**Mobile CNC glass cutting table that loads its own sheets, with a breakout table coupled to it**

**Who needs it and why**
- Flat-glass workshops that run the machine themselves and pay for its repairs.
- Sheets stand in several racks around the hall. Today two people and a crane fetch each one.
- One operator should fetch, score and break out a full sheet without lifting it.

**Glass and racks**
- Sheets of 3,660 x 2,440 mm, 3 to 18 mm thick, up to 402 kg.
- They stand on the long edge, 300 mm above the floor, leaning back 5 degrees.

**Targets**
- Scoring moves at 180 m/min or more in both directions, with curved cuts.
- Cut lines within 0.5 mm per metre.
- One person can move a full sheet by hand on the breakout table, and break it along and across.
- Working height between 750 and 1,000 mm.
- It drives itself between racks on flat concrete at 10 m/min or more.
- In its working state it fits a bay of 7.0 x 5.5 m.
- Mass up to 3,300 kg without glass.

**Site**
- 380 V three-phase, 17.5 kW at most; workshop air at 6 to 8 bar.
- Glass dust and cutting oil; 10 to 35 °C.

**Safety**
- A held sheet stays held if power or air fails, or after an emergency stop.
- An emergency stop at every working place.

**Ownership**
- Wear parts can be changed on site with hand tools.
- Drives, bearings, seals and valves are ordinary trade articles.

**Volume and cost**
- 150 machines a year.
- Works cost up to 38,000 USD.
- Processes and suppliers are open.

## Design

**What the sheet asks for**

A full sheet weighs 3,950 N. Three cases size the machine: the sheet hanging upright on the loader, the sheet held out flat just before it touches the table, and the bridge at full speed.

**1. Two tops at 880 mm, 3,800 mm wide**

The sheet lies with its long side across, with 70 mm spare at each side. Turned the other way, it would need a longer bridge travel and a taller loader. The cutting top is 3,390 mm long and the breakout top 2,450 mm, so one sheet can be broken while the next is scored.

**2. Float the sheet on air**

Ball rollers would mark the glass and collect splinters. Air needs only 3,950 N / (3.66 x 2.44 m) = 440 Pa under the sheet. The 50 x 50 mm deck joists double as ducts, so the holes need no pipework. They feed 192 holes of 4 mm in the cutting top and 144 in the breakout top. Each table has its own 2.2 kW blower.

**3. Three suction arms that sink into the table**

Tilting the whole top would also lift the deck and bridge. Arms in three 180 mm slots lift only themselves and the glass.

- Each arm has four 140 mm cups. At 0.8 bar of vacuum a cup pulls 1.23 kN. With friction of 0.5, twelve cups hold 7.4 kN against sliding.
- If the middle arm loses vacuum, eight cups still hold 4.9 kN. With only two arms, the remaining four would hold 2.5 kN and drop the sheet. If an outer arm fails, a full sheet can also turn and slip. Even all twelve cups hold only 1.9 times the load, and vacuum lifters should hold twice; so toes must swing under the sheet's lower edge and carry it, and the reach and tilt drives have to be recalculated with them. Neither the toes nor the changes asked for further down are drawn yet; all must be in before release.
- At rest each arm is joined to the tank through its own check valve. The pump is fed ahead of the stop contactors.
- Cups spring back 20 mm. The 120 x 120 x 6 mm torque tube twists about 0.13 degrees under an outer arm's third of the load. That is some 4 mm at the farthest cup, which the springs take up.

**4. Tilt by cranks, not at the pivot**

Just before touchdown the sheet's centre is 1.36 m from the pivot: 3,950 N x 1.36 m = 5.4 kNm, before the arms' own weight. A gearmotor on the pivot would have to exceed that. Two 205 mm cranks stand near dead centre at both ends of the 95 degree swing, so the sheet's load reaches them there as at most about 1.2 kNm. The hardest point moves to about 20 degrees above the table. With arms and acceleration I estimate 4.3 kNm there, which is the whole lasting rating of the 3 kW gearmotor; its peak is 6.4 kNm. Nothing is left for the toes, so they may call for a larger gearmotor. Its brake closes without power.

**5. Reach by parallelogram**

Slides would have to run in glass dust. Links of 260 mm on bronze bushes keep the cups parallel to the arm, push them 610 to 730 mm past the table's edge, and lower them 18 mm below the felt. A rod ties the tails of the upper and lower links, so the parallelogram has no dead point.

A full sheet asks at most 3,950 N x 0.26 m = 1.03 kNm of the cross shaft, and, with the cup beams, about 670 Nm of the 770 Nm gearmotor. At touchdown the rods pull with 960 Nm / 0.103 m = 9.3 kN, as they meet the levers aslant. Carried only at the arms, the 40 mm shaft would bend across a free gap of 1,100 mm at roughly 310 MPa, before the notches of its pin holes. A bracket with a seventh bush between the levers removes that span, and the shaft is quenched and tempered 42CrMo4. Two arms' torque, 0.69 kNm, still twists it at 55 MPa; fatigue at the pin holes has to be worked out. It is ground to 39.8 mm: catalogue bushes have a 40 mm bore, and at full size it could bind in seven of them.

**6. A light bridge driven at both ends**

A steel box with the beam's 150 x 160 mm outline and 5 mm walls weighs about 104 kg over 4.4 m; aluminium walls weigh 36 kg. At 660 m a year an extrusion die is worthwhile, and it also forms the cable trough and the ribs behind the rails.

- With 34-tooth, module 2 pinions directly on the 11.5 Nm servos, the bridge would have 2 x 11.5 / 0.034 = 680 N. Through 3:1 planetary gearboxes it has 1,960 N, and the gearbox bearings carry the tooth load.
- About 213 kg moves. At 8 m/s² it needs 213 x 8 + 150 N of friction = 1.85 kN; the peak is 4.9 kN.
- At 200 m/min the servos turn at 2,809 rpm, of 3,000. That is above their rated 1,500 rpm, so their torque curve must still show the 11 Nm each that 1.85 kN takes; otherwise the bridge must accelerate more gently near full speed.
- The carriage is light enough for a 20-tooth pinion directly on a 5.4 Nm servo: 270 N.
- Hydraulic absorbers of 1,350 J stop each end of the bridge. The heavier end, with the console, brings about 850 J.

**7. A head that follows curves and thickness**

A 100 W servo swivels the wheel, which trails its axis by 1.5 mm. A 20 mm air cylinder presses it through an electric regulator. Raised, the tip clears 18 mm glass by 23 mm. Its 40 mm stroke ends 1 mm above the felt, so 3 mm glass is reached.

**8. Belts without a lift**

Three 25 mm toothed belts stand 0.5 mm above the felt all the time. A lift would add a mechanism in every slot. The drawback is that the belts let go with the sheet's tail still about 1.3 m from the joint, and the operator floats it on by hand.

**9. Breaking bars under the glass**

One bar runs across and two run along. Each rises 20 mm on two bell cranks coupled by rods, so a single cylinder lifts it level. The 125:100 mm crank arms turn 4,550 N at 6 bar into 5.7 kN, enough for a full sheet. Pedals leave both hands free.

**10. Drive on wheels, brace with feet**

Two 250 mm wheels steer by their speed difference: 17.5 rpm x 0.785 m = 13.7 m/min. Casters rated 1,200 kg stand under the loading end. Six air cylinders press feet to the floor with 9.4 kN in all, about a third of the weight. They brace the machine; they don't lift it.

**11. Cables, hoses and dust**

Energy chains of 225 and 140 mm bend radius serve bridge and carriage. Vacuum hoses loop at the loader's pivot. Two filter fans keep the cabinet under pressure against dust.

**Making, at 150 a year**

- Frames: S235 tube, sawn, drilled in jigs and welded; most brackets laser cut. No castings of our own.
- Rail beds: ground, drilled and tapped after the whole chassis is welded and stress-relieved, because welding would pull them out of line.
- Loader: mostly S355 plate and tube; paired bores are finished in line after welding.
- Beam: 6063 extrusion; rail and rack seats and their holes are cut in one set-up at 20 °C.
- Trucks, saddles, carriage, head: milled 6061, anodised.
- Pinions: 42CrMo4, hobbed, teeth induction hardened.
- Decks: routed MDF with laser-cut felt.
- Hood: vacuum-formed ABS cheeks; roof, nose and acrylic visor bent hot.
- Bought: motors, gearboxes, rails, racks, bearings, bushes, cylinders, cups, belts, chains, electrical units.

**Assembly**

1. Weld and paint both frames; couple them with fish plates.
2. Fit breaking bars, wheels, casters, feet, blowers and vacuum units.
3. Fit belt shaft and belts, then the tilt drive while the top is open.
4. Fit torque tube, links, cup beams and cups.
5. Fit the cabinet and its bench-wired mounting plate; lay cables and hoses.
6. Lay boards, felts and edgings.
7. Fit side rails and racks, lower the bridge, and set the pinion mesh by shifting the gearboxes.
8. Fit carriage, head, chains, console, hood and cabinet cover.

**Check against the brief**

- Sheet size and rack: met. From a 300 mm shelf the sheet lands at x = 825 to 3,265 mm; the head covers 630 to 3,380 mm, and 3,750 mm across.
- Lifting 402 kg: missed without the toes, as the cups hold 1.9 times the load, not twice. How the toes swing under the edge, and whether the reach and tilt drives bear them, has to be worked out; the grip on wet glass is to be tested.
- 180 m/min: met by sizing at 200 m/min on both axes; curved cuts to be tested. At 8 m/s² the bridge needs a stroke of 1.4 m to reach 200 m/min and stop.
- 0.5 mm per metre: to be tested. Gearbox play is 0.05 mm at the rack, and the teeth as drawn add 0.15 mm, which setting the mesh must take up. The beam grows 0.047 mm per kelvin more than its 4 m steel rails, so a hot hall may bow it; how far, between 10 and 35 °C, has to be worked out.
- Moving a sheet by hand: to be tested; the air film depends on leakage.
- Breaking along and across: to be tested on thick glass.
- Working height: met, 880 mm where 750 to 1,000 mm is asked.
- Travel: 13.7 m/min by gearing; wheel grip to be tested.
- Bay: met by the machine alone, 6.1 x 4.9 m with the arms down, 6.7 m long with a sheet upright; whether it still fits with its guarding and the moved console has to be worked out.
- Mass: open. A piece-by-piece sum gives about 2,950 kg. Fence, toes and the other additions must stay within the remaining 350 kg; to be added up, then weighed.
- Supply: not shown; the bridge rests while loader, wheels or belts run, so at most 12.9 kW of rated output works at once. At 80% efficiency that draws 16.1 kW of the 17.5 kW, so the input has to be added up from the makers' data, including any larger tilt gearmotor. Air: met at 6 bar, where the breaking bars lift 5.7 kN against the sheet's 3.95 kN; the feet use 2.5 bar.
- Dust, oil and temperature: to be tested.
- Holding after a failure: brakes, check valves and tank provide it; holding time to be tested.
- Emergency stops: missed at the breakout table. There are five, but they don't cut the breaking bars' air. A dump valve on the safety relay must vent it; its size and its cable's way have to be worked out.
- Wear parts with hand tools: missed for the belts, which are welded endless in place; they need pin joints, whose strength has to be tested. Cups and scoring wheel comply. So do the pressed-in bronze bushes, with the screw puller in the tool kit, and the stem guides: glue would hold them fast, but their elastic sealant can be pushed loose. Deck screws lie under glued felt, so lifting a board costs its felt.
- Trade articles: missed for the brass stem guides and the drives' shafts, cranks, rods and pinions, which we make; otherwise met, with catalogue bushes, and foam strip for the ducts. Would the buyer take the parts that we make as spare parts from us?
- Cost: not costed; a priced parts list, with the additions, has to show whether it stays within 38,000 USD. Sawn and laser-cut weldments, ducts inside the joists, fixed belts and bought drives serve it.

Other weak spots: the console rides on a fast bridge, and no fence or light curtain is included. That can't be left to the site: a fence round the cutting table, with a gate at the loading end that stays locked while the bridge runs, must come with the machine, and the console must move to the fixed frame. Loader and wheels must run only while the operator holds a button with them in view. Scanners would need at least 0.85 m beyond whatever moves, which makes 4.5 + 1.7 = 6.2 m across a 5.5 m bay, and 6.7 + 0.85 = 7.55 m along its 7.0 m. Only the controller, not a catch, keeps the bridge clear of raised arms. The safety relay must block each of them until the other is clear. The five stops fill its inputs, so it needs more, and its own switches on bridge and arms. The carriage's guide blocks are greased by hand.

design.py (build123d, millimetres) builds the pieces and their assembly, and ends with product, the parts list, where each made piece names the folder of its shop programs. Its other words: bodies: what moves as one, the first standing still; joins: how the copies of a body hold; joints: a tree, each at 0 in the pose drawn; stops: copies that meet at the end of a range; loops: pins that close a linkage; couples: gears, screws, belts and cables; rolls: how it runs on the floor; springs: their two ends; order: each copy with the way it comes from, and how far; show: about six seconds of the product at work; along: threaded on before the wire is fixed; carries: the load of its use; yearly: how many are made in a year; spec: the ratings, loads, sizes and flows of such a product; drives: what moves each axis; tools: tool points with their payload; harnesses: wires and cables with their ends, holds and runs, cut to length. Part 1 of 7:

FILE: design.py
"""Mobile CNC glass cutting table with a three-arm loader, coupled to an air-float breakout table."""

from contextlib import contextmanager
from math import acos, atan2, cos, degrees, dist, pi, radians, sin, tan

from build123d import *


# ---------------------------------------------------------------- Standards and fits
PITCH = {3: 0.5, 4: 0.7, 5: 0.8, 6: 1, 8: 1.25, 10: 1.5, 12: 1.75, 14: 2, 16: 2, 20: 2.5}  # ISO 261, coarse
CLEAR = {3: 3.4, 4: 4.5, 5: 5.5, 6: 6.6, 8: 9, 10: 11, 12: 13.5, 14: 15.5, 16: 17.5, 20: 22}  # ISO 273, medium
SEAT = {3: 6.5, 4: 8, 5: 10, 6: 11, 8: 15, 10: 18}  # counterbores for ISO 4762
CAP_HEAD = {3: (5.5, 2.5), 4: (7, 3), 5: (8.5, 4), 6: (10, 5), 8: (13, 6), 10: (16, 8), 12: (18, 10),
            14: (21, 12), 16: (24, 14), 20: (30, 17)}  # head, key
SUNK_HEAD = 2.24  # ISO 10642 head, in diameters
NUTS = {5: (8, 4.7), 6: (10, 5.2), 8: (13, 6.8), 10: (16, 8.4), 16: (24, 14.8), 20: (30, 18)}  # ISO 4032: across flats, height
# DIN 6885: width, height, in shaft, in hub
KEYS = {22: (6, 6, 3.5, 2.8), 30: (8, 7, 4, 3.3), 45: (14, 9, 5.5, 3.8), 70: (20, 12, 7.5, 4.9)}
CIRCLIPS = {20: (19, 1.2), 25: (23.9, 1.2), 30: (28.6, 1.5), 40: (37.5, 1.75), 60: (57, 2)}  # DIN 471: groove, thickness
FLANGE_HEAD = {14: (18, 12.8, 30.5, 2.1), 16: (21, 14.4, 35, 2.4)}  # DIN 6921: across flats, height, flange, its rim
BUTTON_FLANGE = (17.8, 1.5)  # ISO 7380-2 M8
RIVET_NUT, CLINCH_NUT = 9, 6.4  # holes for an M6 rivet nut and an M5 self-clinching nut
WASHER_16, SHIM = (30, 3), 2  # an M16 nut's captive washer; thickness of DIN 988 shim rings
FINE = 1.5  # pitch of the fine threads of rods, glands and shock absorbers
LEAD = 0.5  # lead-in chamfer
PIN_HEAD = 4
RUN = 0.05  # running clearance, off the shaft
PRESS = 0.07  # interference of bushes and pins
CLOSURE = 0.05  # what a bush's bore loses as it is pressed in

# ---------------------------------------------------------------- Tops; x = 0 is where the two tables meet
TOP, HALF = 880, 1900
REAR, FRONT, BREAKOUT = 10, 3400, 2450
FELT, BOARD, EDGING = 3, 18, 20
DECK = TOP - FELT - BOARD
SLOT, SLOT_Y, SLOT_START = 180, 1230, 1210
INNER, OUTER = (SLOT / 2, SLOT_Y - SLOT / 2), (SLOT_Y + SLOT / 2, HALF - EDGING)  # the deck's fingers, across
AIR_HOLE, AIR_PITCH, AIR_FEED, AIR_INLET, INLET_PITCH = 4, 200, 25, 48, 58
DECK_SCREW, DECK_SCREW_INSET = 6, 70  # under the felt

# ---------------------------------------------------------------- Chassis; tubes are (width, height, wall, corner radius)
SILL, POST, BEARER = (80, 120, 3, 6), (80, 80, 3, 6), (80, 100, 3, 6)
SIDE_BEAM, JOIST, RIM = (80, 160, 3, 6), (50, 50, 2.5, 5), (50, 100, 2.5, 5)
BASE, SILL_Y = 190, 1480  # top and middle of the side sills
ROWS = (520, 1110, 2100, 3090)  # cross frames
PIVOT_Y = (450, 1000)  # inner posts, stringers and loader pivots
JOIST_Y = (INNER[0] + JOIST[0] / 2, 455, 785, INNER[1] - JOIST[0] / 2, OUTER[0] + JOIST[0] / 2, 1720)
BEARER_SETBACK = 5  # from the slots' edges, clear of the belts' return runs
SCREWED_JOISTS = (0, 3, 4, 5)
UNDER_JOIST = DECK - JOIST[1]
UNDER_BEARER = UNDER_JOIST - BEARER[1]
CAP, SHELF = 5, 10
TABLE_X, JOIST_LENGTH = (REAR + FRONT) / 2, FRONT - REAR - 2 * CAP
INSIDE = HALF - SIDE_BEAM[0]
FISH_PLATE, FISH_SLEEVE, FISH_X, FISH_Z = (300, 60, 8), (20, 4.5), (70, 125), 809  # couples the tables
DUCT, GASKET, FAN_HEIGHT, FAN_OFFSET, FAN_Y = (120, 60, 2, 4), 7, 440, 130, (-100, 1100)
FAN_FEET, FAN_FEET_Y, GASKET_FREE = (260, 200), 210, 10

# ---------------------------------------------------------------- Travel gear and feet
WHEEL_D, WHEEL_WIDTH, WHEEL_HUB, WHEEL_Y, WHEEL_PLATE, WHEEL_GAP, AXLE, AXLE_LENGTH = 250, 70, 80, 1250, 12, 82, 30, 280
WHEEL_X = (ROWS[0] + ROWS[1]) / 2
AXLE_KEY, OUTPUT_SCREW = 70, 66
FLANGE_BOLTS, FLANGE_HOLE, FLANGE_FOOT, FLANGE_CENTRE = 117, 16, 13, 18  # UCFL206
CASTER_D, CASTER_TRAIL, CASTER_X, CASTER_BRIDGE = 150, 45, 2880, (150, 15)
CASTER_TOP, CASTER_BOLTS, CASTER_TREAD, CASTER_LEG = (135, 110, 8), (105, 80), 50, 6
HEAVY_TOP, HEAVY_BOLTS, HEAVY_TREAD, HEAVY_LEG = (140, 175, 10), (105, 140), 75, 8  # the two casters under the loading end
FOOT_ANGLE, FOOT_WIDTH, FOOT_Z, FOOT_OUT = (150, 150, 15), 130, 115, 85
FOOT_STROKE, FOOT_LIFT = 30, 20  # 10 of the stroke are in hand for a hollow in the floor; no foot is strong enough to lift its corner
CYLINDERS = {100: (114, 89, 55, 51), 80: (95, 72, 45, 46)}  # ISO 15552, by bore: cap E, bolt square TG, spigot B, rod shoulder WH
FOOT_ROD, FOOT_THREAD, FOOT_NUT, FOOT_PAD = 25, (20, 40), 10, (100, 45)  # the rod ends in M20 x 1.5
LUBE_X, LUBE_BOLTS, LUBE_PAD = 720, 180, (210, 60, 10)
UNIT_SHELF, UNIT_X = (300, 600), 2440  # vacuum and air units
VACUUM_VALVE, VACUUM_VALVE_AT, VACUUM_VALVE_BOLTS = (90, 80, 40), (105, 0, 260), (70, 60)  # on the tank's pad
UNIT_BOLTS, UNIT_PITCH, UNIT_FOOT = (200, 230), 290, 7
SERVICE_SHELF, SERVICE_AT, SUPPLY_X = (260, 340, 8), (2560, 1650), 2250  # air and power come in outside the far wheel's track
ISOLATOR, ISOLATOR_AT, ISOLATOR_BOLTS, ISOLATOR_PLATE = (125, 175, 100), (1690, 610), (145, 120), (170, 5)
STOP_BOX, STOP_BOX_BOLTS, STOP_BOX_DROP, STOP_PLATE = (68, 68, 52), 82, 100, (80, 5)  # emergency stops round the machine
FRONT_STOP_X, REAR_STOP_Y = 3310, -1580

# ---------------------------------------------------------------- Conveyor
BELT_Y, BELT_WIDTH, BELT_PROUD = (-1155, 75, 1155), 25, 0.5  # the belts' backs stand just above the felt
BELT_BACK, BELT_TOOTH, BELT_RIB, BELT_GROOVE = 2, 2.5, (6, 4), (6.5, 5)  # T10 with a K6 guide; rib and groove count from the teeth's roots
PULLEY_D, PULLEY_TEETH, PULLEY_WIDTH, PULLEY_X, PULLEY_PIN = 252.8, 80, 26, 1345, 37
IDLER_D, IDLER_TEETH, IDLER_X, IDLER_SCREWS, IDLER_PLATE, IDLER_TAKE_UP = 100, 32, 3335, (-100, -170), 8, 12
IDLER_AXLE, IDLER_COLLAR, IDLER_RECESS, IDLER_THREAD, IDLER_SCREW = 25, 34, 3, 16, 20
BELT_SHAFT, BELT_SHAFT_LENGTH, BLOCK_PAD, SMALL_BLOCK_SCREW = 30, 2420, (170, 50, 14), 30
SMALL_BLOCK = (30, 42.9, 165, 121, 48, 17, (17, 20), 14)  # UCP206: bore, centre height, length, bolts, width, foot, slot, screw
SMALL_INSERT = (30, (-15.9, 22.2), 17.2, 6, 0.75)  # UC206: bore, ends of the inner ring, and place, size and pitch of its set screw
BELT_Z = TOP + BELT_PROUD - BELT_BACK  # the top of the pulleys' tip circles
BELT_SHAFT_Z = BELT_Z - PULLEY_D / 2
SLIDE_STRIP, SLIDE_SCREW, SLIDE_SCREWS, SLIDE_SUNK, SLIDE_RAMP = (30, 10), 4, (8, 245), 3, 60  # the screws lie under the groove
SLIDE_CLEAR = 4.8  # the strip's screw holes, ISO 273 coarse
BELT_BED, BELT_BED_X, NUT_BAR, NUT_BAR_LENGTH = (30, 50, 3, 6), (1460, 3270), (10, 25), 140
TORQUE_PLATE = (130, 8)
# Worm gears: centres, half case, width, bolt circle, screw, output sleeve, motor, reach
WORM_75, WORM_90 = (75, 86, 112, 115, 8, 50, 158, 400), (90, 103, 130, 130, 10, 65, 176, 455)
BELT_WORM = (*WORM_75[:6], 176, 380)

# ---------------------------------------------------------------- Loader; (x, z) about the pivot, as parked
PIVOT, TILT, TILT_RANGE = (3400, 460), 42.5, 95
ARM_Y = (-1245, -15, 1245)
TORQUE_TUBE, TORQUE_TUBE_LENGTH, TUBE_Z, TUBE_RIM = (120, 120, 6, 12), 2630, 150, 25
BIG_BLOCK, BIG_INSERT = (60, 69.8, 241, 184, 70, 25, (20, 25), 16), (60, (-25.4, 39.7), 29.7, 10, 1.25)  # UCP212 and its UC212
SEAT_ANGLE, SEAT_PLATE, GUSSET, BIG_BLOCK_SCREW = 45, (250, 100, 20), 6, 45
LUG, LUG_GAP, LUG_R = 15, 84, 48
CROSS_SHAFT, CROSS_SHAFT_AT, CROSS_PIN, CROSS_PIN_PITCH = 40, (-110, 190), 12, 24
SHAFT_PLAY, HUB_PLAY = 0.2, 0.1  # of the cross shaft in its seven bushes and its five hubs
SHAFT_BRACKET, SHAFT_BRACKET_R, SHAFT_BRACKET_SLANT = 20, 36, 45  # carries the cross shaft between the reach levers
LINK_SPAN, LINK, LINK_TAIL, TAIL_ANGLE = 900, 260, 110, 118
LINK_POSE, LINK_RANGE = 58, (16, 90)
CHEEK, CHEEK_GAP, CHEEK_TOP, CHEEK_TIP, CHEEK_BOSS = 8, 100, 245, 50, (62, 30)
ARM_WEB, ARM_WEB_X, ARM_WEB_Z = 6, (-900, -300), 161
LINK_PLATE, LINK_GAP, HUB_D, HUB_LENGTH = 8, 61, 60, 99
EYE_D, EYE_LENGTH, TIE_ROD = 40, 60, 20
BUSH_WALL = {20: 1.5, 25: 1.5, 40: 2}  # wrapped bronze bushes, as sold
CUP_BEAM, CUP_BEAM_LENGTH, BEAM_PIN = (60, 60, 3, 6), 1720, 60
CUPS, FEELERS, VACUUM_PORT = (180, 650, 1240, 1550), (25, 930), 540  # from the beam's foot
CUP_D, CUP_FACE, CUP_HEIGHT, CUP_THREAD = 140, 140, 46, 22
STEM, STEM_THREAD, STEM_BORE, STEM_TAIL, GUIDE_D, GUIDE_Z = 20, 16, 8, -60, 30, (-34, 36)  # heights from the beam's middle
GUIDE_CLIP = CUP_BEAM[1] / 2 + 0.2  # from the beam's middle to a guide's circlip
STEM_SEALS, SEAL_GROOVE, STEM_NECK, STEM_PORT, FLOW_VALVE = (-9, 30), (16.4, 2.6), (-3, 24), 20, (10, 12)
SPRING_D, SPRING_WIRE, STEM_SHOULDER, CUP_STROKE = 32, 3, 25, 20
FEELER_ROD, FEELER_TIP, RACK_FEELER, FEELER_POST = 84, (36, 26), (-640, 115), 50  # with the arms down, the rack feeler leads the machine
SOCKET, SOCKET_THREAD = (24, 14), 12  # welded sockets of feelers and elbows
LEVER_PIN, LEVER, TILT_ROD_Y = (-200, 180), 15, 272
TILT_AXIS, TILT_CRANK, TILT_ROD, TILT_ROD_TUBE, ROD_EYE = (1850, 480), 205, 1558, (50, 50, 4, 8), 70
TILT_SHAFT, TILT_SHAFT_LENGTH, GEAR_KEY, CRANK_KEY, CRANK_HUB, CRANK_WEB = 70, 480, 200, 80, (120, 84), 25
CRANK_BOSS = (70, 25)  # doubles the crank pin's seat
GEAR_BED, GEAR_FEET, GEAR_STRINGER_Y = (440, 320, 25), (240, 250), 110
SWITCH_POST_X, SWITCH_POST_Y, SWITCH_POST_WIDTH, SWITCH_HEIGHTS, SWITCH_POST_BOLTS = 200, -180, 36, (195, 245), (35, 62)
LIMIT_SWITCH, SWITCH_GAP = 50, 3
REACH_AXIS, REACH_MOTOR_ANGLE, REACH_CRANK, REACH_ROD, REACH_LEVER, REACH_LEVER_ANGLE = (40, -225), 115, 90, 420, 140, 270
REACH_Y, REACH_PLATE, REACH_BAR, REACH_PIN = 725, 10, 20, 25  # the drive is even about REACH_Y: two plates, cranks, rods and levers
REACH_SHAFT, REACH_SHAFT_LENGTH, REACH_HUB, REACH_KEY, REACH_CRANK_KEY = 45, 280, (75, 75), 125, 70

# ---------------------------------------------------------------- Bridge and carriage, as parked
BRIDGE_RANGE, CARRIAGE_TRAVEL, CARRIAGE_Y = (-120, 2630), 3750, -1610
RAIL_BED, RAIL_BED_LENGTH, RAIL_BED_Z = (12, 110), 3240, 770
GRIND, BED_LAND_Z = 0.5, (772, 798)  # stock on the seats of the side rails and racks; it stays on a rail bed between its two seats
BEAM_LAND, RELIEF = 2, 3  # shoulders that the beam's lower rail and its rack lie against, and the groove at their foot
BEAM_PAD, PAD_MARGIN = 1, 2  # the beam's seats stand proud of its faces, and are wider than what they carry
BEAM_STOCK = 0.5  # milled off the beam's seats and shoulders
RAIL, RAIL_PITCH, BLOCK, BLOCK_BOLTS, BLOCK_THREAD = (20, 17.5), 60, (77.5, 44, 30), (36, 32), 6  # HGR20 rail and HGH20CA block
SIDE_RAIL_Z, SIDE_RAIL_LENGTH, BEAM_RAIL_Z, BEAM_RAIL_LENGTH = 745, 3170, (995, 1090), 4000
MODULE, PINION_TEETH, BACKLASH, RACK, RACK_PITCH = 2, 20, 0.15, 24, 320
SIDE_RACK_TEETH, BEAM_RACK_TEETH = 500, 640
RAIL_HOLE, RACK_HOLE = 6, 7  # as sold: the HGR20 rail's holes for M5, and the rack's for M6 (ISO 273, coarse)
BRIDGE_PINION_TEETH, BRIDGE_PINION_HUB = 34, 40  # behind the trucks
PINION_R, BRIDGE_PINION_R = MODULE * PINION_TEETH / 2, MODULE * BRIDGE_PINION_TEETH / 2
PINION_WIDTH, PINION_LENGTH, PINION_HUB, PINION_SCREW = 24, 40, 33, 32
SERVO, SERVO_PILOT, SERVO_BOLTS, SERVO_SHAFT, SERVO_SHOULDER = 130, 110, 145, 22, 12
SERVO_AT, SERVO_HOLE = (575, 856), SERVO_PILOT + 1  # the carriage's servo shifts 0.5 each way on its screws, which sets the mesh
# The bridge's planetary gearboxes, of frame size 90; their output shaft and its shoulder are those of a 130 servo
GEARBOX, GEARBOX_PILOT, GEARBOX_BOLTS, GEARBOX_FLANGE, GEARBOX_BODY, GEARBOX_LENGTH = 90, 80, 100, 10, 80, 105
GEARBOX_RATIO, GEARBOX_HOLE = 3, GEARBOX_PILOT + 1  # a gearbox shifts 0.3 each way on its screws, which sets the mesh
GEARBOX_JOURNAL, GEARBOX_STAGE, GEARBOX_SHAFT_END, ADAPTER, ADAPTER_THREAD = 35, 40, -48, 28, 16
CLAMP_HUB, CLAMP_Z, CLAMP_SLIT, CLAMP_SCREW, CLAMP_PORT = 52, (76, 92), 1.5, (-18, 8, 84), 12  # grips the servo's shaft
TRUCK, TRUCK_X, TRUCK_Z, TRUCK_BLOCKS = 25, (350, 700), (700, 940), (410, 640)
TRUCK_SUNK, CARRIAGE_SUNK, SLIDE_SEAT = 5, 6, 3.5  # counterbores that keep the screws off the bottom of the guide blocks' holes
TRUCK_Y = HALF + RAIL_BED[0] + BLOCK[2]
SADDLE, SADDLE_SCREWS, SADDLE_BOLTS = (120, 20), (440, 530, 600), 80
BEAM_X, BEAM_Z, BEAM_LENGTH, TROUGH_X = (480, 630), (960, 1120), 4400, 350
BEAM_WALL, BEAM_RIB, BEAM_CORNER, BEAM_CORNER_HEIGHT = 5, 12, 36, 18
END_PLATE = 6
BUFFER, BUFFER_Z, STOP_BLOCK = (10, 20), 24, (30, 50, 29)
# Shock absorbers: thread, length of the body, stroke, button. They meet their stops at the ends of the travel
BRIDGE_ABSORBER, CARRIAGE_ABSORBER, ABSORBER_BUTTON = (45, 135, 50, 35), (25, 105, 25, 22), 10
ABSORBER_AT, ABSORBER_HOLDER, ABSORBER_BOLTS, ABSORBER_GRIP = (1865, 667), (120, 110, 60), (70, 32), 55  # under each side beam
STRIKER, OVERRUN = (70, 50), 40  # the rails' own buffers are reached only in the last 10 of the absorbers' stroke
BEAM_ABSORBER, ABSORBER_BRIDGE, ABSORBER_BRIDGE_Y, CARRIAGE_STRIKER = (530, 1140), (35, 40), 2070, (40, 35)
CARRIAGE, CARRIAGE_WIDTH, CARRIAGE_Z, CARRIAGE_BLOCKS = 15, 220, (968, 1160), 140
CARRIAGE_X = BEAM_X[1] + BLOCK[2]
MOTOR_SHELF_X, MOTOR_SHELF_WIDTH, MOTOR_SHELF_SCREWS, CARRIAGE_SERVO_X = (485, 728), 170, (-65, 0, 65), 578
X_CHAIN, X_CHAIN_R, X_CHAIN_Y, X_CHAIN_X = (100, 45), 225, -2027, (390, 530, 1890)  # bend, moving end, fixed end
Y_CHAIN, Y_CHAIN_R, Y_CHAIN_X, Y_CHAIN_Y = (70, 35), 140, 398, (-1775, -1590, 65)
TRAY, TRAY_X, TRAY_ARMS = (130, 45, 3), (270, 2060), (1470, 2030)
CHAIN_BOLTS, COMB = 20, (38, 7, 10)  # from a chain's end to its two screws; its strain-relief comb: length, height, pitch

# ---------------------------------------------------------------- Scoring head, raised; inside the hood
HEAD_X, HEAD_STROKE = 750, 40
HEAD_RAIL_Z, HEAD_RAIL_LENGTH, HEAD_RAIL_PITCH, HEAD_BLOCK, HEAD_BLOCK_BOLTS = 1070, 120, 40, 16, (25, 25)  # MGN15H
HEAD_SLIDE, HEAD_SLIDE_Z, HEAD_BOLTS = (44, 140, 10), 1090, (28, 50)
HEAD_Z, HEAD_NOSE = (975, 1050), 44
HEAD_BEARING, HEAD_SPACER, HEAD_COVER, HEAD_COVER_BOLTS = (12, 28, 8), 14, 2, 46  # 6001
SWIVEL_PILOT, SWIVEL_BOLTS, SWIVEL_SHAFT, COUPLING = 30, 46, 8, (20, 24)
HEAD_CYLINDER_X, HOLDER, HOLDER_FLAT, HOLDER_DROP, TRAIL = 710, 6, 2.2, 24, 1.5
SCORING_WHEEL = (4.1, 1.08, 1.4)
SPINDLE_NOSE = (16, 28)
HEAD_UNITS_Y, HEAD_UNITS_Z, HEAD_UNIT_BOLTS = 76, (1042, 1136), 50

# ---------------------------------------------------------------- Hood and console; outlines are (x, z, corner radius)
HOOD = [(300, 1215, 22), (356, 1215, 22), (356, 1292, 12), (520, 1292, 90), (662, 1195, 60), (662, 962, 22), (918, 962, 22),
        (918, 1012, 22), (872, 1030, 20), (872, 1402, 235), (300, 1402, 160)]
HOOD_WIDTH, HOOD_CHEEK, HOOD_WALL, HOOD_EDGE, CEMENT = 280, 13, 3, 19, 0.1
HOOD_ROOF = [(301.5, 1238), (301.5, 1400.5, 157), (590, 1400.5)]
HOOD_VISOR = [(590, 1400.5), (870.5, 1400.5, 232), (870.5, 1052)]
HOOD_NOSE = [(870.5, 1052), (870.5, 1029, 20), (916.5, 1011, 19), (916.5, 984)]
HOOD_SCREW_X, HOOD_SCREW_Z, STAY, STAY_X = 715, (1005, 1095), 2, (690, 730)
HOOD_SPACER, HOOD_SPACERS = 12, [(328, 1260), (640, 1370)]
STAND = [(283, 1400, 16), (198, 1030, 100), (235, 915, 70), (530, 915, 60), (530, 1062, 70), (350, 1062, 70), (335, 1400, 16)]
STAND_Y, STAND_SHEET, STAND_SIDE = (-2600, -2310), 2, 3
STAND_ROOT = 6  # the inner side, by which the whole console hangs on its neck
NECK, NECK_AT, NECK_FLANGE, NECK_BOLTS = (60, 4), (417, 1015), (112, 100, 10), (88, 70)
SCREEN, SCREEN_UP, VESA, VESA_UP, SCREEN_CABLE = (400, 470, 40), 385, 100, 300, (40, 190)  # heights along the stand's slope
PANE, PANE_UP = (354, 328, 3), SCREEN_UP + 48
SCREEN_PLATE, SCREEN_PLATE_UP, SCREEN_BOLTS_UP = (150, 6), (82, 366), (95, 128)
BACKING, BACKING_UP, DESK_SHEET = 6, (30, 145), 4
DESK, DESK_UP, DESK_BOLTS, KEYBOARD, KEYBOARD_BOLTS = (290, 420), (26, 78), (220, 62), (150, 380, 20), 300

# ---------------------------------------------------------------- Breakout table
BAR_X, BAR_Y, BAR_SLOT = -(BREAKOUT - EDGING) / 2, 632, 32
PANEL = (-BAR_X - BAR_SLOT / 2, 2 * BAR_Y - BAR_SLOT)
PANEL_JOISTS = (160, 480)
LEG_X, LEG_Y, LEG_Z, LEG_PLATE, LOW_RAIL_Z, BREAKOUT_BEARER = (-2180, -400), 1350, 90, 20, 210, 3580
BREAKOUT_CASTER_X, CASTER_PAD = (-2000, -580), (150, 120)
BAR, BAR_STRIP, BAR_LIFT, BAR_STEM = (26, 14), 4, 20, 16
CARRIER, CARRIER_LENGTHS, CARRIER_UP, JOIST_TIE = (40, 80, 2.5, 5), (3300, 2200), 74, (2900, 80)
LONG_STEMS, CROSS_STEMS = (0, 320, 632, 944, 1264, 1600), [(PANEL[0] + BAR_SLOT) / 2 + dx for dx in (-420, 0, 420)]
HANGER, HANGER_GAP, HANGER_DROP, HANGER_PAD, HANGER_REACH = 8, 42, 138, (80, 80, 25), 345
BELL_CRANK, BELL_ARMS, BAR_ROD = 20, (100, 125, 210), (5, 40)  # arms: bar, cylinder, rod
BAR_PIN, BAR_CYLINDER_LENGTH, LONG_HANGER_Y = 20, 370, 1104
CLEVIS, REAR_FORK = (40, 80), (60, 110, 41)  # ISO 8140 M20: width, length; ISO 15552 MP2: gap, width, length
PEDAL_X, PEDAL_Y, PEDAL_Z, PEDAL_PLATE, PEDAL_BOLTS, PEDAL_ARM = (-1540, -1290, -1040), 1790, 30, (680, 200, 6), 90, 8

# ---------------------------------------------------------------- Cabinet behind the orange cover
CABINET_X, CABINET_Y, CABINET_Z = (ROWS[1] + POST[0] / 2, ROWS[3] - POST[0] / 2), (-1518, -1334), (BASE, 690)
CABINET, CABINET_LIP, JAMB, COVER, COVER_SCREWS = 2, 26, 60, (1830, 490, 1.5), (5, 440, 470)
TAPPING_STRIP = (20, 5)  # behind each lip
CABINET_SCREWS, CABLE_HOLE, CABLE_X, CABLE_Y, SILL_HOLE, SILL_CABLE_Z = (1250, 2050, 2950), 72, (1580, 2200, 2540, 2930), -1384, 60, 125
CHASSIS_EARTH, COVER_EARTH, RING = 2700, (760, -170), 1  # earth screws, and the thickness of their ring terminals
ROOF_FAN, ROOF_FAN_BORE, ROOF_FAN_BOLTS, ROOF_FAN_X, FAN_HOOD = (120, 120, 38), 116, 105, (1780, 2225), (150, 66)
GLAND, SMALL_GLAND, ROOF_GLAND = 25, 16, (2335, -1460)
RESISTOR, RESISTOR_BOLTS, RESISTOR_Y, RESISTOR_OFFSET = (215, 60, 30), 200, (-1368, -1450), 220  # on the roof, between their glands
VENT, VENT_ROW, VENT_X, VENT_Y = 64, (4, 70), (1375, 1850), -1393  # the air leaves through the floor, behind the sill
FILTER_MAT, FILTER_WINDOW, FILTER_FRAME, FILTER_BOLTS = (320, 84, 5), (276, 66), 1.5, 298
COVER_STUD, COVER_STUD_X, KEYHOLE = (6, 2, 9.5), 660, 6  # neck, its length, head; the cover hangs on two studs while its screws are out
BACK_PLATE, BACK_BAR, BACK_SCREWS = (1760, 430, 4), (25, 10), (700, 400)
# What the mounting plate carries: width, height, depth and the x of each copy
DRIVE_X, DEVICE_Z, DEVICE_LUG = [1270 + 90 * k for k in range(12)], 490, 14
DEVICES = {"Tilt inverter": ((87, 157, 152), DRIVE_X[:1]), "Inverter": ((72, 145, 140), DRIVE_X[1:5]),
           "Motor starter": ((45, 145, 140), DRIVE_X[5:8]), "Servo drive": ((70, 145, 150), DRIVE_X[8:11]),
           "Swivel amplifier": ((70, 145, 140), DRIVE_X[11:]),
           "Safety relay": ((68, 110, 140), [2335]), "Controller": ((130, 145, 140), [2435]), "Power supply": ((60, 125, 125), [2675]),
           "Fuse block": ((72, 90, 125), [2750]), "Contactor": ((54, 90, 100), [2885, 2825]), "Main breaker": ((54, 90, 90), [2948])}
PCB, PCB_X, PCB_HOLES, PCB_POST = (110, 90, 1.6), 2572, (100, 80), 50
PCB_PLUGS = {"J1": (32, 36), "J2": (-20, 36), "J3": (-20, -36), "J4": (32, -36)}  # supply, controller, valves, lubricator
TIE_MOUNT, TIE_FOOT, TIE_PEG, TIE_BRIDGE = (22, 16, 7), 2, (6.5, 8), (44, 8)
# Where the push-in tie mounts stand
FEEDER_TIES, FEEDER_Z, COIL_TIES, COIL_Z = (2580, 2400, 2220, 2040, 1770), 640, (2430, 2590, 2730), 355
OUTLET_TIES = {"motors": (CABLE_X[0], 245), "bridge": (CABLE_X[1], 245), "loader": (CABLE_X[2] - 12, 245), "valves": (CABLE_X[2] + 12, 275)}
BEAM_TIES, BEAM_TIE_Z, SHELF_TIE = (7, 660), 1109, (690, 70)

# ---------------------------------------------------------------- Materials, finishes and the list of pieces
STEEL, STRONG, SHEET, SHAFT = "mild steel S235", "structural steel S355", "steel DC01", "steel C45"
ALU, PROFILE, BRONZE = "aluminium 6061-T6", "aluminium 6063-T6", "phosphor bronze"
WHITE, ORANGE, GREY, DARK = "#ecedef paint", "#e8661c paint", "#8f949a paint", "#26282b paint"
ZINC, SILVER, BLACK, RED, TEAL = "zinc steel", "aluminium", "#161718 plastic", "#c8202a plastic", "#6fb5a8 plastic"
PIECES = {}


def listed(**facts):
    def enter(make):
        folder = make.__name__.removeprefix("make_")
        PIECES[folder.replace("_", " ").capitalize()] = facts if "bought" in facts else {"folder": folder, **facts}
        return make
    return enter


def made(material, finish, **more):
    return listed(material=material, finish=finish, **more)


def bought(name, finish, grams, material="steel", **more):
    return listed(bought=name, finish=finish, grams=grams, material=material, **more)


def threads(d, points, way, depth, male=False, pitch=None):
    return [{"male": male, "d": d, "pitch": pitch or PITCH[d], "from": tuple(p), "to": tuple(Vector(p) + way * depth)} for p in points]


# ---------------------------------------------------------------- Features
X, Y, Z = Vector(1, 0, 0), Vector(0, 1, 0), Vector(0, 0, 1)
SIDES = (-1, 1)
ORIGIN = (0, 0, 0)
CUT = Mode.SUBTRACT
ON_FOOT = (Align.CENTER, Align.CENTER, Align.MIN)


def both(*values):
    """Each value on both sides of zero, in rising order."""
    return sorted({side * v for v in values for side in SIDES})


def span(size, middle=0):
    return middle - size / 2, middle + size / 2


def row(count, pitch, middle=0):
    return [middle + (k - (count - 1) / 2) * pitch for k in range(count)]


def corners(dx, dy, z=0, middle=(0, 0)):
    return [(x, y, z) for x in span(dx, middle[0]) for y in span(dy, middle[1])]


def radial(radius, angle, middle=(0, 0)):
    return middle[0] + radius * cos(radians(angle)), middle[1] + radius * sin(radians(angle))


def bolt_circle(d, z=0, middle=(0, 0), count=4, first=45):
    return [(*radial(d / 2, first + 360 * k / count, middle), z) for k in range(count)]


def block(xs, ys, zs, mode=Mode.ADD):
    with Locations((min(xs), min(ys), min(zs))):
        Box(*(abs(b - a) for a, b in (xs, ys, zs)), align=Align.MIN, mode=mode)


def boss(d, points, way, length, mode=Mode.ADD):
    with Locations(*[Plane(origin=p, z_dir=way) for p in points]):
        Cylinder(d / 2, length, align=ON_FOOT, mode=mode)


def drill(d, points, way, depth):
    boss(d, points, way, depth, CUT)


def tap(d, points, way, depth):
    """Blind tapped holes, drilled three pitches deeper than the thread."""
    drill(d, points, way, depth)
    drill(d - PITCH[d], points, way, depth + 3 * PITCH[d])


def countersink(d, points, way, sunk=0):
    """Seats for ISO 10642 heads."""
    head = SUNK_HEAD * d + 2 * sunk
    with Locations(*[Plane(origin=p, z_dir=way) for p in points]):
        Cone(head / 2, d / 2, (head - d) / 2, align=ON_FOOT, mode=CUT)


def counterbore(d, points, way, depth, sunk=None, hole=None):
    """Clearance holes with seats for ISO 4762 heads."""
    drill(hole or CLEAR[d], points, way, depth)
    drill(SEAT[d], points, way, sunk or d + 1)


def keyway(d, z, depth):
    """A hub's DIN 6885 keyway toward +X, downward from z."""
    width, _, _, in_hub = KEYS[d]
    block((0, d / 2 + in_hub), span(width), (z - depth, z), CUT)


def key_outline(d, length, z):
    """The floor of a shaft's DIN 6885 keyseat, facing +X, with its middle at z."""
    width, _, in_shaft, _ = KEYS[d]
    with BuildSketch(Plane(origin=(d / 2 - in_shaft, 0, z), x_dir=Z, z_dir=X)) as floor:
        SlotOverall(length, width)
    return floor.sketch


def keyseat(d, length, z):
    extrude(key_outline(d, length, z), amount=d / 2, mode=CUT)


def fitted_key(d, length, z):
    extrude(key_outline(d, length, z), amount=KEYS[d][1])


def outline(points, plane=Plane.XY):
    """A polygon; a third number rounds that corner."""
    with BuildSketch(plane) as sketch:
        flat = [p[:2] for p in points]
        area = sum(a[0] * b[1] - a[1] * b[0] for a, b in zip(flat, flat[1:] + flat[:1]))
        Polygon(*(flat if area > 0 else flat[::-1]), align=None)
        for x, y, radius in (p for p in points if len(p) > 2):
            fillet(sketch.vertices().sort_by_distance((x, y, 0))[0], radius)
    return sketch.sketch


def rounded(width, height, radius, middle=(0, 0), plane=Plane.XY):
    with BuildSketch(plane) as sketch:
        with Locations(middle):
            RectangleRounded(width, height, radius) if radius else Rectangle(width, height)
    return sketch.sketch


def around(*eyes, plane=Plane.XY):
    """The taut outline round circles (x, y, radius) given anticlockwise; a negative radius is a hollow."""
    runs = []
    for a, b in zip(eyes, eyes[1:] + eyes[:1]):
        normal = degrees(atan2(b[1] - a[1], b[0] - a[0]) - acos((a[2] - b[2]) / dist(a[:2], b[:2])))
        runs.append((radial(a[2], normal, a), radial(b[2], normal, b)))
    with BuildSketch(plane) as sketch:
        with BuildLine():
            for (start, end), (following, _) in zip(runs, runs[1:] + runs[:1]):
                TangentArc(end, following, tangent=Line(start, end) % 1)
        make_face()
    return sketch.sketch


def pierce(d, points, thickness):
    """Through holes in a plate that lies on z = 0."""
    drill(d, [(p[0], p[1], 0) for p in points], Z, thickness)


def tube(section, length):
    """A hollow section (width, height, wall, corner radius) along X, about its middle."""
    width, height, wall, radius = section
    extrude(rounded(width, height, radius, plane=Plane.YZ), amount=length / 2, both=True)
    extrude(rounded(width - 2 * wall, height - 2 * wall, radius - wall, plane=Plane.YZ), amount=length / 2, both=True, mode=CUT)


def flat_bar(section, length):
    block(span(length), span(section[0]), span(section[1]))


def turned(points):
    """A body of revolution about Z from (diameter, z) points."""
    revolve(outline([(d / 2, z) for d, z in points], Plane.XZ), Axis.Z)


def sleeve(bore, outside, length, lead=LEAD):
    """A turned ring on z = 0, with lead-ins at both ends."""
    turned([(bore, lead), (bore + 2 * lead, 0), (outside - 2 * lead, 0), (outside, lead), (outside, length - lead),
            (outside - 2 * lead, length), (bore + 2 * lead, length), (bore, length - lead)])


def folded(path, thickness, width):
    """Sheet bent along a mid-line of (x, z[, inner radius]) points, even about y = 0."""
    spots = [Vector(*p[:2]) for p in path]
    ways = [(b - a).normalized() for a, b in zip(spots, spots[1:])]
    faces = {side: [] for side in SIDES}
    for point, spot, before, after in zip(path, spots, ways[:1] + ways, ways + ways[-1:]):
        turn, inner = before.cross(after).Z, point[2] if len(point) > 2 else thickness
        mitre = Z.cross(before + after) / (1 + before.dot(after))
        for side in SIDES:
            corner = spot + mitre * (side * thickness / 2)
            radius = (inner + thickness * (side * turn < 0),) if abs(turn) > 1e-6 else ()
            faces[side].append((corner.X, corner.Y, *radius))
    extrude(outline(faces[-1] + faces[1][::-1], Plane.XZ), amount=width / 2, both=True)


def hexagon(across_flats, z, height, mode=Mode.ADD):
    with BuildSketch(Plane.XY.offset(z)) as sketch:
        RegularPolygon(across_flats / 2, 6, major_radius=False)
    extrude(sketch.sketch, amount=height, mode=mode)


def cut_tube(section, length):
    with BuildPart() as piece:
        tube(section, length)
    return piece.part


def cut_bar(section, length):
    with BuildPart() as piece:
        flat_bar(section, length)
    return piece.part


def cut_pipe(section, length):
    """A round tube (diameter, wall) that stands on z = 0."""
    with BuildPart() as piece:
        boss(section[0], [ORIGIN], Z, length)
        pierce(section[0] - 2 * section[1], [ORIGIN], length)
    return piece.part


def cut_ring(bore, outside, length):
    with BuildPart() as piece:
        sleeve(bore, outside, length)
    return piece.part


# ---------------------------------------------------------------- Standard parts
def make_cap_screw(d, length):
    head, key = CAP_HEAD[d]
    with BuildPart() as screw:
        boss(d, [ORIGIN], -Z, length)
        boss(head, [ORIGIN], Z, d)
        hexagon(key, d / 2, d / 2, CUT)
    return screw.part


def make_sunk_screw(d, length):
    head = SUNK_HEAD * d
    with BuildPart() as screw:
        turned([(0, 0), (head, 0), (d, (d - head) / 2), (d, -length), (0, -length)])
        hexagon(CAP_HEAD[d][1] - 1, -0.4 * d, d, CUT)
    return screw.part


def make_button_screw(d, length):
    with BuildPart() as screw:
        boss(1.9 * d, [ORIGIN], Z, 0.55 * d)
        fillet(screw.edges().sort_by(Axis.Z)[-1], 0.45 * d)
        boss(d, [ORIGIN], -Z, length)
        hexagon(0.6 * d, 0.2 * d, d, CUT)
    return screw.part


def make_set_screw(d, length):
    with BuildPart() as screw:
        turned([(0, 0), (d, 0), (d, 0.2 * d - length), (0.6 * d, -length), (0, -length)])
        hexagon(d / 2, -d / 2, d, CUT)
    return screw.part


def make_nut(d):
    with BuildPart() as nut:
        hexagon(NUTS[d][0], 0, NUTS[d][1])
        pierce(d, [ORIGIN], NUTS[d][1])
    return nut.part


def make_lock_nut(d):
    flats, height = NUTS[d]
    with BuildPart() as nut:
        hexagon(flats, 0, height)
        boss(0.87 * flats, [ORIGIN], Z, height + 0.3 * d)
        pierce(d, [ORIGIN], 2 * height)
    return nut.part


@listed(bought="ISO4035 M12x1")
def make_sensor_nut():
    with BuildPart() as nut:
        hexagon(18, 0, 6)
        pierce(12, [ORIGIN], 6)
    return nut.part


def flange_screw(d, length):
    flats, height, flange, rim = FLANGE_HEAD[d]
    with BuildPart() as screw:
        turned([(0, -length), (d - 2, -length), (d, 1 - length), (d, 0), (flange, 0), (flange, rim), (d, 2 * rim), (0, 2 * rim)])
        hexagon(flats, 0, height)
    return screw.part


@bought("hexagon flange screw DIN 6921 M14 x 30", ZINC, 68, threads=threads(SMALL_BLOCK[7], [ORIGIN], -Z, SMALL_BLOCK_SCREW, male=True))
def make_small_block_screw():
    return flange_screw(SMALL_BLOCK[7], SMALL_BLOCK_SCREW)


@bought("hexagon flange screw DIN 6921 M16 x 45", ZINC, 118, threads=threads(BIG_BLOCK[7], [ORIGIN], -Z, BIG_BLOCK_SCREW, male=True))
def make_big_block_screw():
    return flange_screw(BIG_BLOCK[7], BIG_BLOCK_SCREW)


@bought("flanged button head screw ISO 7380-2 M8 x 20", ZINC, 12, threads=threads(8, [ORIGIN], -Z, IDLER_SCREW, male=True))
def make_idler_screw():
    with BuildPart() as screw:
        add(make_button_screw(8, IDLER_SCREW))
        boss(BUTTON_FLANGE[0], [ORIGIN], Z, BUTTON_FLANGE[1])
    return screw.part


@bought("nylon-insert lock nut M16 with captive washer 30 x 3", ZINC, 45,
        threads=threads(STEM_THREAD, [(0, 0, WASHER_16[1])], Z, NUTS[STEM_THREAD][1]))
def make_stem_nut():
    d, thickness = WASHER_16
    with BuildPart() as nut:
        boss(d, [ORIGIN], Z, thickness)
        pierce(STEM_THREAD + 1, [ORIGIN], thickness)
        with Locations((0, 0, thickness)):
            add(make_lock_nut(STEM_THREAD))
    return nut.part


@bought("shim ring DIN 988 25 x 35 x 2", "steel", 7)
def make_reach_shim():
    return cut_pipe((35, 5), SHIM)


@bought("shim ring DIN 988 40 x 50 x 2", "steel", 11)
def make_crank_shim():
    return cut_pipe((50, 5), SHIM)


@bought("flush blind rivet nut M6 for a 9 hole", ZINC, 4, threads=threads(6, [(0, 0, -7)], -Z, 8))
def make_rivet_nut():
    """Drawn without its rim and the bulge that setting raises."""
    with BuildPart() as nut:
        turned([(7, 0), (RIVET_NUT, 0), (RIVET_NUT, -15), (6, -15), (6, -7), (7, -7)])
    return nut.part


@bought("hexagon weld nut DIN 929 M5", "steel", 1.7, threads=threads(5, [ORIGIN], Z, 4))
def make_weld_nut():
    with BuildPart() as nut:
        hexagon(10, 0, 4)
        pierce(5, [ORIGIN], 4)
    return nut.part


@listed(bought="CLINCH M5")
def make_clinch_nut():
    with BuildPart() as nut:
        turned([(5, -0.9), (CLINCH_NUT, -0.9), (CLINCH_NUT, 0), (8.7, 0), (8.7, 2), (5, 2)])
    return nut.part


def make_circlip(d):
    groove, thickness = CIRCLIPS[d]
    with BuildPart() as clip:
        boss(1.16 * d + 2, [(-0.02 * d, 0, 0)], Z, thickness)
        boss(5, [(d / 2 + 2, y, 0) for y in both(4)], Z, thickness)
        pierce(groove, [ORIGIN], thickness)
        pierce(2, [(d / 2 + 2.2, y) for y in both(4)], thickness)
        block((0, d), span(3.2), (0, thickness), CUT)
    return clip.part


def make_key(d, length):
    with BuildPart() as key:
        fitted_key(d, length, 0)
    return key.part


def make_spring_pin(d, length):
    return cut_ring(0.6 * d, d, length)


# ---------------------------------------------------------------- Bought units that several drives share
def motor_socket(d, start, way, length, side, out):
    """The mouth of the M23 socket on a motor's terminal box."""
    return Vector(start) + way * 75 + side * (d / 2 + 18) + out * (34 if out == side else 57)


def induction_motor(d, start, way, length, side, out):
    """A ribbed IEC motor with its fan cowl; its terminal box lies toward side, with the socket toward out."""
    plane = Plane(origin=start, x_dir=side, z_dir=way)
    with BuildSketch(plane) as ribs:
        Circle(d / 2 - 10)
        with PolarLocations(d / 2 - 8, 16):
            Rectangle(12, 4)
    extrude(ribs.sketch, amount=0.62 * length)
    boss(d, [start], way, 14)
    boss(d, [Vector(start) + way * (0.62 * length)], way, 0.38 * length)
    extrude(rounded(60, 90, 8, (d / 2 + 10, 0), plane.offset(30)), amount=90)
    boss(23, [motor_socket(d, start, way, length, side, out)], -out, 14)


def worm_motor(size, hand, side, out):
    centres, half, *_, d, reach = size
    return d, (half + 42, hand * centres, 0), X, reach - half - 42, side, out


FAN_HUB = Vector(FAN_OFFSET, 0, 205)

MOTORS = {"Travel gearmotor": worm_motor(WORM_75, -1, Z, Z), "Belt gearmotor": worm_motor(BELT_WORM, -1, Z, X),
          "Reach gearmotor": worm_motor(WORM_90, 1, -Y, -Y), "Tilt gearmotor": (200, (-385, 0, -35), -X, 400, -Y, -Y),
          "Blower": (176, FAN_HUB + Y * (DUCT[0] / 2), Y, 290, Z, X), "Vacuum pump": (158, (0, 0, 115), -X, 240, Z, -Y)}


def worm_gearmotor(size, motor):
    """Output along Z; the worm lies along X, the motor toward +X. Both sides have the same tapped holes."""
    centres, half, width, circle, screw, output = size[:6]
    worm_y = motor[1][1]
    with BuildPart() as case:
        extrude(rounded(2 * half, 2 * half + 30, 28, (0, 15 * worm_y / centres)), amount=width / 2, both=True)
        boss(width - 24, [(half - 30, worm_y, 0)], X, 72)
        induction_motor(*motor)
        drill(output + 0.2, [(0, 0, -width / 2)], Z, width)
        for side in SIDES:
            drill(screw, bolt_circle(circle, side * width / 2), Z * -side, 18)
    return case.part


def worm_threads(size):
    return [thread for side in SIDES for thread in threads(size[4], bolt_circle(size[3], side * size[2] / 2), Z * -side, 18)]


def pillow_block(size):
    """Shaft along Z, sole toward -Y."""
    bore, height, length, bolts, width, foot, slot, _ = size
    with BuildPart() as housing:
        block(span(length), (-height, foot - height), span(width))
        extrude(outline([(3 - height, -height), (height - 3, -height), (height - 3, height - 3, height - 4), (3 - height, height - 3, height - 4)]),
                amount=0.28 * width, both=True)
        drill(1.4 * bore + 0.2, [(0, 0, -width)], Z, 2 * width)
        with BuildSketch(Plane.XZ.offset(height)), Locations(*[(x, 0) for x in span(bolts)]):
            SlotOverall(slot[1], slot[0])
        extrude(amount=-foot, mode=CUT)
        boss(7, [(0, height - 4, 0)], Y, 9)  # grease nipple
    return housing.part


def bearing_insert(size):
    bore, ends, place, screw, _ = size
    with BuildPart() as ring:
        turned([(bore, ends[0]), (1.4 * bore, ends[0]), (1.4 * bore, ends[1]), (bore, ends[1])])
        drill(screw, [(0, 0, place)], Y, bore)
    return ring.part


def insert_threads(size):
    bore, _, place, screw, pitch = size
    return threads(screw, [(0, 0.7 * bore, place)], -Y, 0.2 * bore, pitch=pitch)


def insert_screw_threads(size):
    return threads(size[3], [ORIGIN], -Z, 0.2 * size[0], male=True, pitch=size[4])


@bought("set screw M6 x 0.75 x 6, as it comes with a UC206", "blackened steel", 1, threads=insert_screw_threads(SMALL_INSERT))
def make_small_insert_screw():
    return make_set_screw(SMALL_INSERT[3], 0.2 * SMALL_INSERT[0])


@bought("set screw M10 x 1.25 x 12, as it comes with a UC212", "blackened steel", 5, threads=insert_screw_threads(BIG_INSERT))
def make_big_insert_screw():
    return make_set_screw(BIG_INSERT[3], 0.2 * BIG_INSERT[0])


def headed_pin(d, grip, seat=0):
    """Head under z = 0, then a press seat if it has one; circlip groove beyond the grip."""
    neck = [(d + PRESS, 0), (d + PRESS, seat - 1), (d - RUN, seat)] if seat else [(d - RUN, 0)]
    with BuildPart() as pin:
        turned([(0, -PIN_HEAD), (d + 7, -PIN_HEAD), (d + 8, LEAD - PIN_HEAD), (d + 8, 0), *neck, *grooved_end(d, grip)])
    return pin.part


def grooved_end(d, grip):
    groove, clip = CIRCLIPS[d]
    far, end = grip + clip + 0.1, grip + clip + 4
    return [(d - RUN, grip), (groove, grip), (groove, far), (d - RUN, far), (d - RUN, end - 1), (d - RUN - 2, end), (0, end)]


def bush(d, length):
    return cut_ring(d + CLOSURE, d + 2 * BUSH_WALL[d] + PRESS, length)


def bush_seat(d, outside, length):
    return cut_ring(d + 2 * BUSH_WALL[d], outside, length)


def plate(size, thickness, *holes, radius=5):
    """A rectangular plate with (diameter, points) holes."""
    with BuildPart() as piece:
        extrude(rounded(size[0], size[1], radius), amount=thickness)
        for d, points in holes:
            pierce(d, points, thickness)
    return piece.part


def tube_cap(section):
    return plate(section, CAP, radius=section[3])


def width_of(ends):
    return ends[1] - ends[0]


def middle_of(ends):
    return (ends[0] + ends[1]) / 2


# ---------------------------------------------------------------- Decks
REAR_X, FRONT_X = (REAR, SLOT_START), (SLOT_START, FRONT - EDGING)
BREAKOUT_JOIST_Y = [middle + y for middle in both(0, 2 * BAR_Y) for y in both(*PANEL_JOISTS)]
PANEL_X = span(PANEL[0] + BAR_SLOT, BAR_X)


def air_row(xs):
    return row(2 * round(width_of(xs) / AIR_PITCH / 2), AIR_PITCH, middle_of(xs))


def screw_row(xs):
    count = 3 if width_of(xs) > 1500 else 2
    return row(count, (width_of(xs) - 2 * DECK_SCREW_INSET) / (count - 1), middle_of(xs))


def deck_layout(xs, ys, joists=JOIST_Y):
    """A panel's size, air holes and screws, about its middle."""
    under = [(y - middle_of(ys), k in SCREWED_JOISTS) for k, y in enumerate(joists) if ys[0] < y < ys[1]]
    ends = span(width_of(xs))
    return ((width_of(xs), width_of(ys)), [(x, y) for x in air_row(ends) for y, _ in under],
            [(x, y, BOARD) for x in screw_row(ends) for y, held in under if held])


DECKS = {"Rear": deck_layout(REAR_X, (0, OUTER[1])), "Inner": deck_layout(FRONT_X, INNER), "Outer": deck_layout(FRONT_X, OUTER),
         "Breakout": deck_layout(span(PANEL[0]), span(PANEL[1]), both(*PANEL_JOISTS))}
BAIZE = "#2b2d2d felt"


def deck_board(kind):
    size, air, screws = DECKS[kind]
    with BuildPart() as board:
        extrude(rounded(*size, 0), amount=BOARD)
        pierce(AIR_HOLE, air, BOARD)
        pierce(CLEAR[DECK_SCREW], screws, BOARD)
        countersink(DECK_SCREW, screws, -Z)
    return board.part


def deck_felt(kind):
    size, air, _ = DECKS[kind]
    return plate(size, FELT, (AIR_HOLE, air), radius=0)


@made("MDF", WHITE)
def make_rear_board():
    return deck_board("Rear")


@made("MDF", WHITE)
def make_inner_board():
    return deck_board("Inner")


@made("MDF", WHITE)
def make_outer_board():
    return deck_board("Outer")


@made("MDF", "MDF")
def make_breakout_board():
    return deck_board("Breakout")


@made("felt", BAIZE)
def make_rear_felt():
    return deck_felt("Rear")


@made("felt", BAIZE)
def make_inner_felt():
    return deck_felt("Inner")


@made("felt", BAIZE)
def make_outer_felt():
    return deck_felt("Outer")


@made("felt", BAIZE)
def make_breakout_felt():
    return deck_felt("Breakout")


EDGING_BAR = (EDGING, BOARD + FELT)


@made("beech", WHITE)
def make_side_edging():
    return cut_bar(EDGING_BAR, FRONT - REAR)


@made("beech", WHITE)
def make_inner_edging():
    return cut_bar(EDGING_BAR, width_of(INNER))


@made("beech", WHITE)
def make_outer_edging():
    return cut_bar(EDGING_BAR, width_of(OUTER))


@made("beech", WHITE)
def make_breakout_side_edging():
    return cut_bar(EDGING_BAR, BREAKOUT)


@made("beech", WHITE)
def make_breakout_end_edging():
    return cut_bar(EDGING_BAR, 2 * OUTER[1])


# ---------------------------------------------------------------- Chassis
SILL_X = (ROWS[0] + POST[0] / 2, ROWS[3] - POST[0] / 2)
CLOSING_BAR = (CAP, JOIST[1])
SIDE_RAIL_SCREWS, SIDE_RACK_SCREWS = row(53, RAIL_PITCH), row(10, RACK_PITCH)
SIDE_RACK_Z = SERVO_AT[1] - BRIDGE_PINION_R + MODULE - RACK  # the rack's back
RACK_SCREW_UP = 9
BRIDGE_ENDS = (TRUCK_BLOCKS[0] + BRIDGE_RANGE[0] - BLOCK[0] / 2 - OVERRUN, TRUCK_BLOCKS[1] + BRIDGE_RANGE[1] + BLOCK[0] / 2 + OVERRUN)
ABSORBER_REACH = ABSORBER_HOLDER[0] / 2 - ABSORBER_GRIP + sum(BRIDGE_ABSORBER[1:3]) + ABSORBER_BUTTON  # from the truck's middle
STRIKER_LENGTH = FRONT - CAP - middle_of(TRUCK_BLOCKS) - BRIDGE_RANGE[1] - ABSORBER_REACH
STOP_OUT, STOP_BOLTS = BUFFER[1] + STOP_BLOCK[0] / 2, 32


@made(STEEL, WHITE)
def make_near_sill():
    with BuildPart() as sill:
        tube(SILL, width_of(SILL_X))
        drill(RIVET_NUT, [(x - middle_of(SILL_X), 0, SILL[1] / 2) for x in (*CABINET_SCREWS, CHASSIS_EARTH)], -Z, SILL[2])
        drill(SILL_HOLE, [(CABLE_X[1] - middle_of(SILL_X), SILL[0] / 2, SILL_CABLE_Z - BASE + SILL[1] / 2)], -Y, SILL[0])
    return sill.part


@made(STEEL, WHITE)
def make_far_sill():
    return cut_tube(SILL, width_of(SILL_X))


@made(STEEL, WHITE)
def make_cross_sill():
    return cut_tube(SILL, 2 * SILL_Y - SILL[0])


@made(STEEL, WHITE)
def make_stringer():
    return cut_tube(SILL, ROWS[3] - ROWS[2] - SILL[0])


@made(STEEL, WHITE)
def make_corner_post():
    return cut_tube(POST, UNDER_BEARER - BASE + SILL[1])


@made(STEEL, WHITE)
def make_post():
    return cut_tube(POST, UNDER_BEARER - BASE)


@made(STEEL, WHITE)
def make_bearer():
    return cut_tube(BEARER, 2 * INSIDE)


def air_main(section, length, joists, fan_y):
    """A bearer that takes the fan's air from below and feeds each joist."""
    with BuildPart() as main:
        tube(section, length)
        drill(AIR_FEED, [(y, 0, section[1] / 2) for y in joists], -Z, section[2])
        drill(AIR_INLET, [(y, 0, -section[1] / 2) for y in span(INLET_PITCH, fan_y)], Z, section[2])
    return main.part


@made(STEEL, WHITE)
def make_air_main():
    return air_main(BEARER, 2 * INSIDE, both(*JOIST_Y), FAN_Y[0])


@made(STEEL, WHITE)
def make_inner_bearer():
    return cut_tube(BEARER, width_of(INNER) - 2 * BEARER_SETBACK)


@made(STEEL, WHITE)
def make_outer_bearer():
    return cut_tube(BEARER, INSIDE - OUTER[0] - BEARER_SETBACK)


@made(STEEL, WHITE)
def make_side_beam():
    with BuildPart() as beam:
        tube(SIDE_BEAM, JOIST_LENGTH)
        drill(FISH_SLEEVE[0], [(x - TABLE_X, SIDE_BEAM[0] / 2, FISH_Z - DECK + SIDE_BEAM[1] / 2) for x in FISH_X], -Y, SIDE_BEAM[0])
    return beam.part


def joist(length, middle, panels, feed_x, screwed):
    """A deck joist that is also the air duct under one row of holes."""
    with BuildPart() as duct:
        tube(JOIST, length)
        drill(AIR_HOLE, [(x - middle, 0, JOIST[1] / 2) for xs in panels for x in air_row(xs)], -Z, JOIST[2])
        drill(AIR_FEED, [(feed_x - middle, 0, -JOIST[1] / 2)], Z, JOIST[2])
        if screwed:
            drill(RIVET_NUT, [(x - middle, 0, JOIST[1] / 2) for xs in panels for x in screw_row(xs)], -Z, JOIST[2])
    return duct.part


TABLE_JOIST = (JOIST_LENGTH, TABLE_X, (REAR_X, FRONT_X), ROWS[0])


@made(STEEL, WHITE)
def make_joist():
    return joist(*TABLE_JOIST, screwed=True)


@made(STEEL, WHITE)
def make_plain_joist():
    return joist(*TABLE_JOIST, screwed=False)


@made(STEEL, WHITE)
def make_rear_closing_bar():
    return cut_bar(CLOSING_BAR, 2 * INSIDE)


@made(STEEL, WHITE)
def make_inner_closing_bar():
    return cut_bar(CLOSING_BAR, width_of(INNER))


@made(STEEL, WHITE)
def make_outer_closing_bar():
    return cut_bar(CLOSING_BAR, INSIDE - OUTER[0])


@made(STEEL, WHITE)
def make_side_beam_cap():
    return tube_cap(SIDE_BEAM)


@made(STEEL, WHITE)
def make_rail_bed():
    """Its two seats, toward +Y, take rail and rack. Both beds are ground in one setting, once the whole chassis is welded and stress-relieved."""
    rail, rack, face = SIDE_RAIL_Z - RAIL_BED_Z, SIDE_RACK_Z + RACK_SCREW_UP - RAIL_BED_Z, RAIL_BED[0] / 2
    with BuildPart() as bed:
        flat_bar(RAIL_BED, RAIL_BED_LENGTH)
        block(span(RAIL_BED_LENGTH), (face, face + GRIND), [z - RAIL_BED_Z for z in BED_LAND_Z])
        drill(5, [(x, face, rail) for x in SIDE_RAIL_SCREWS], -Y, RAIL_BED[0])
        drill(6, [(x, face, rack) for x in SIDE_RACK_SCREWS], -Y, RAIL_BED[0])
        drill(8, [(x, face, z) for x in both(width_of(BRIDGE_ENDS) / 2 + STOP_OUT) for z in span(STOP_BOLTS, rail)], -Y, RAIL_BED[0])
    return bed.part


@made(STRONG, WHITE)
def make_bridge_striker():
    return cut_bar(STRIKER, STRIKER_LENGTH)


@made(STEEL, WHITE)
def make_beam_sleeve():
    return cut_pipe(FISH_SLEEVE, SIDE_BEAM[0])


@made(STEEL, WHITE)
def make_rim_sleeve():
    return cut_pipe(FISH_SLEEVE, RIM[0])


@made(STEEL, WHITE)
def make_fish_plate():
    return plate(FISH_PLATE, FISH_PLATE[2], (CLEAR[10], [(x, 0) for x in both(*FISH_X)]), radius=10)


# ---------------------------------------------------------------- Fans, vacuum, air and oil
FAN_BOLTS = corners(*FAN_FEET, middle=(FAN_OFFSET, FAN_FEET_Y))
MID_RAIL_X = middle_of(LEG_X)
DUCT_LENGTH = UNDER_BEARER - BASE - SHELF - FAN_HEIGHT - GASKET


@made(STEEL, WHITE)
def make_air_duct():
    return cut_tube(DUCT, DUCT_LENGTH)


@bought("self-adhesive foam strip 15 x 10, four lengths", "black foam", 8, "foam")
def make_duct_gasket():
    with BuildPart() as gasket:
        extrude(rounded(DUCT[1] + 20, DUCT[0] + 20, 0), amount=GASKET_FREE)
        extrude(rounded(DUCT[1] - 10, DUCT[0] - 10, 0), amount=GASKET_FREE, mode=CUT)
    return gasket.part
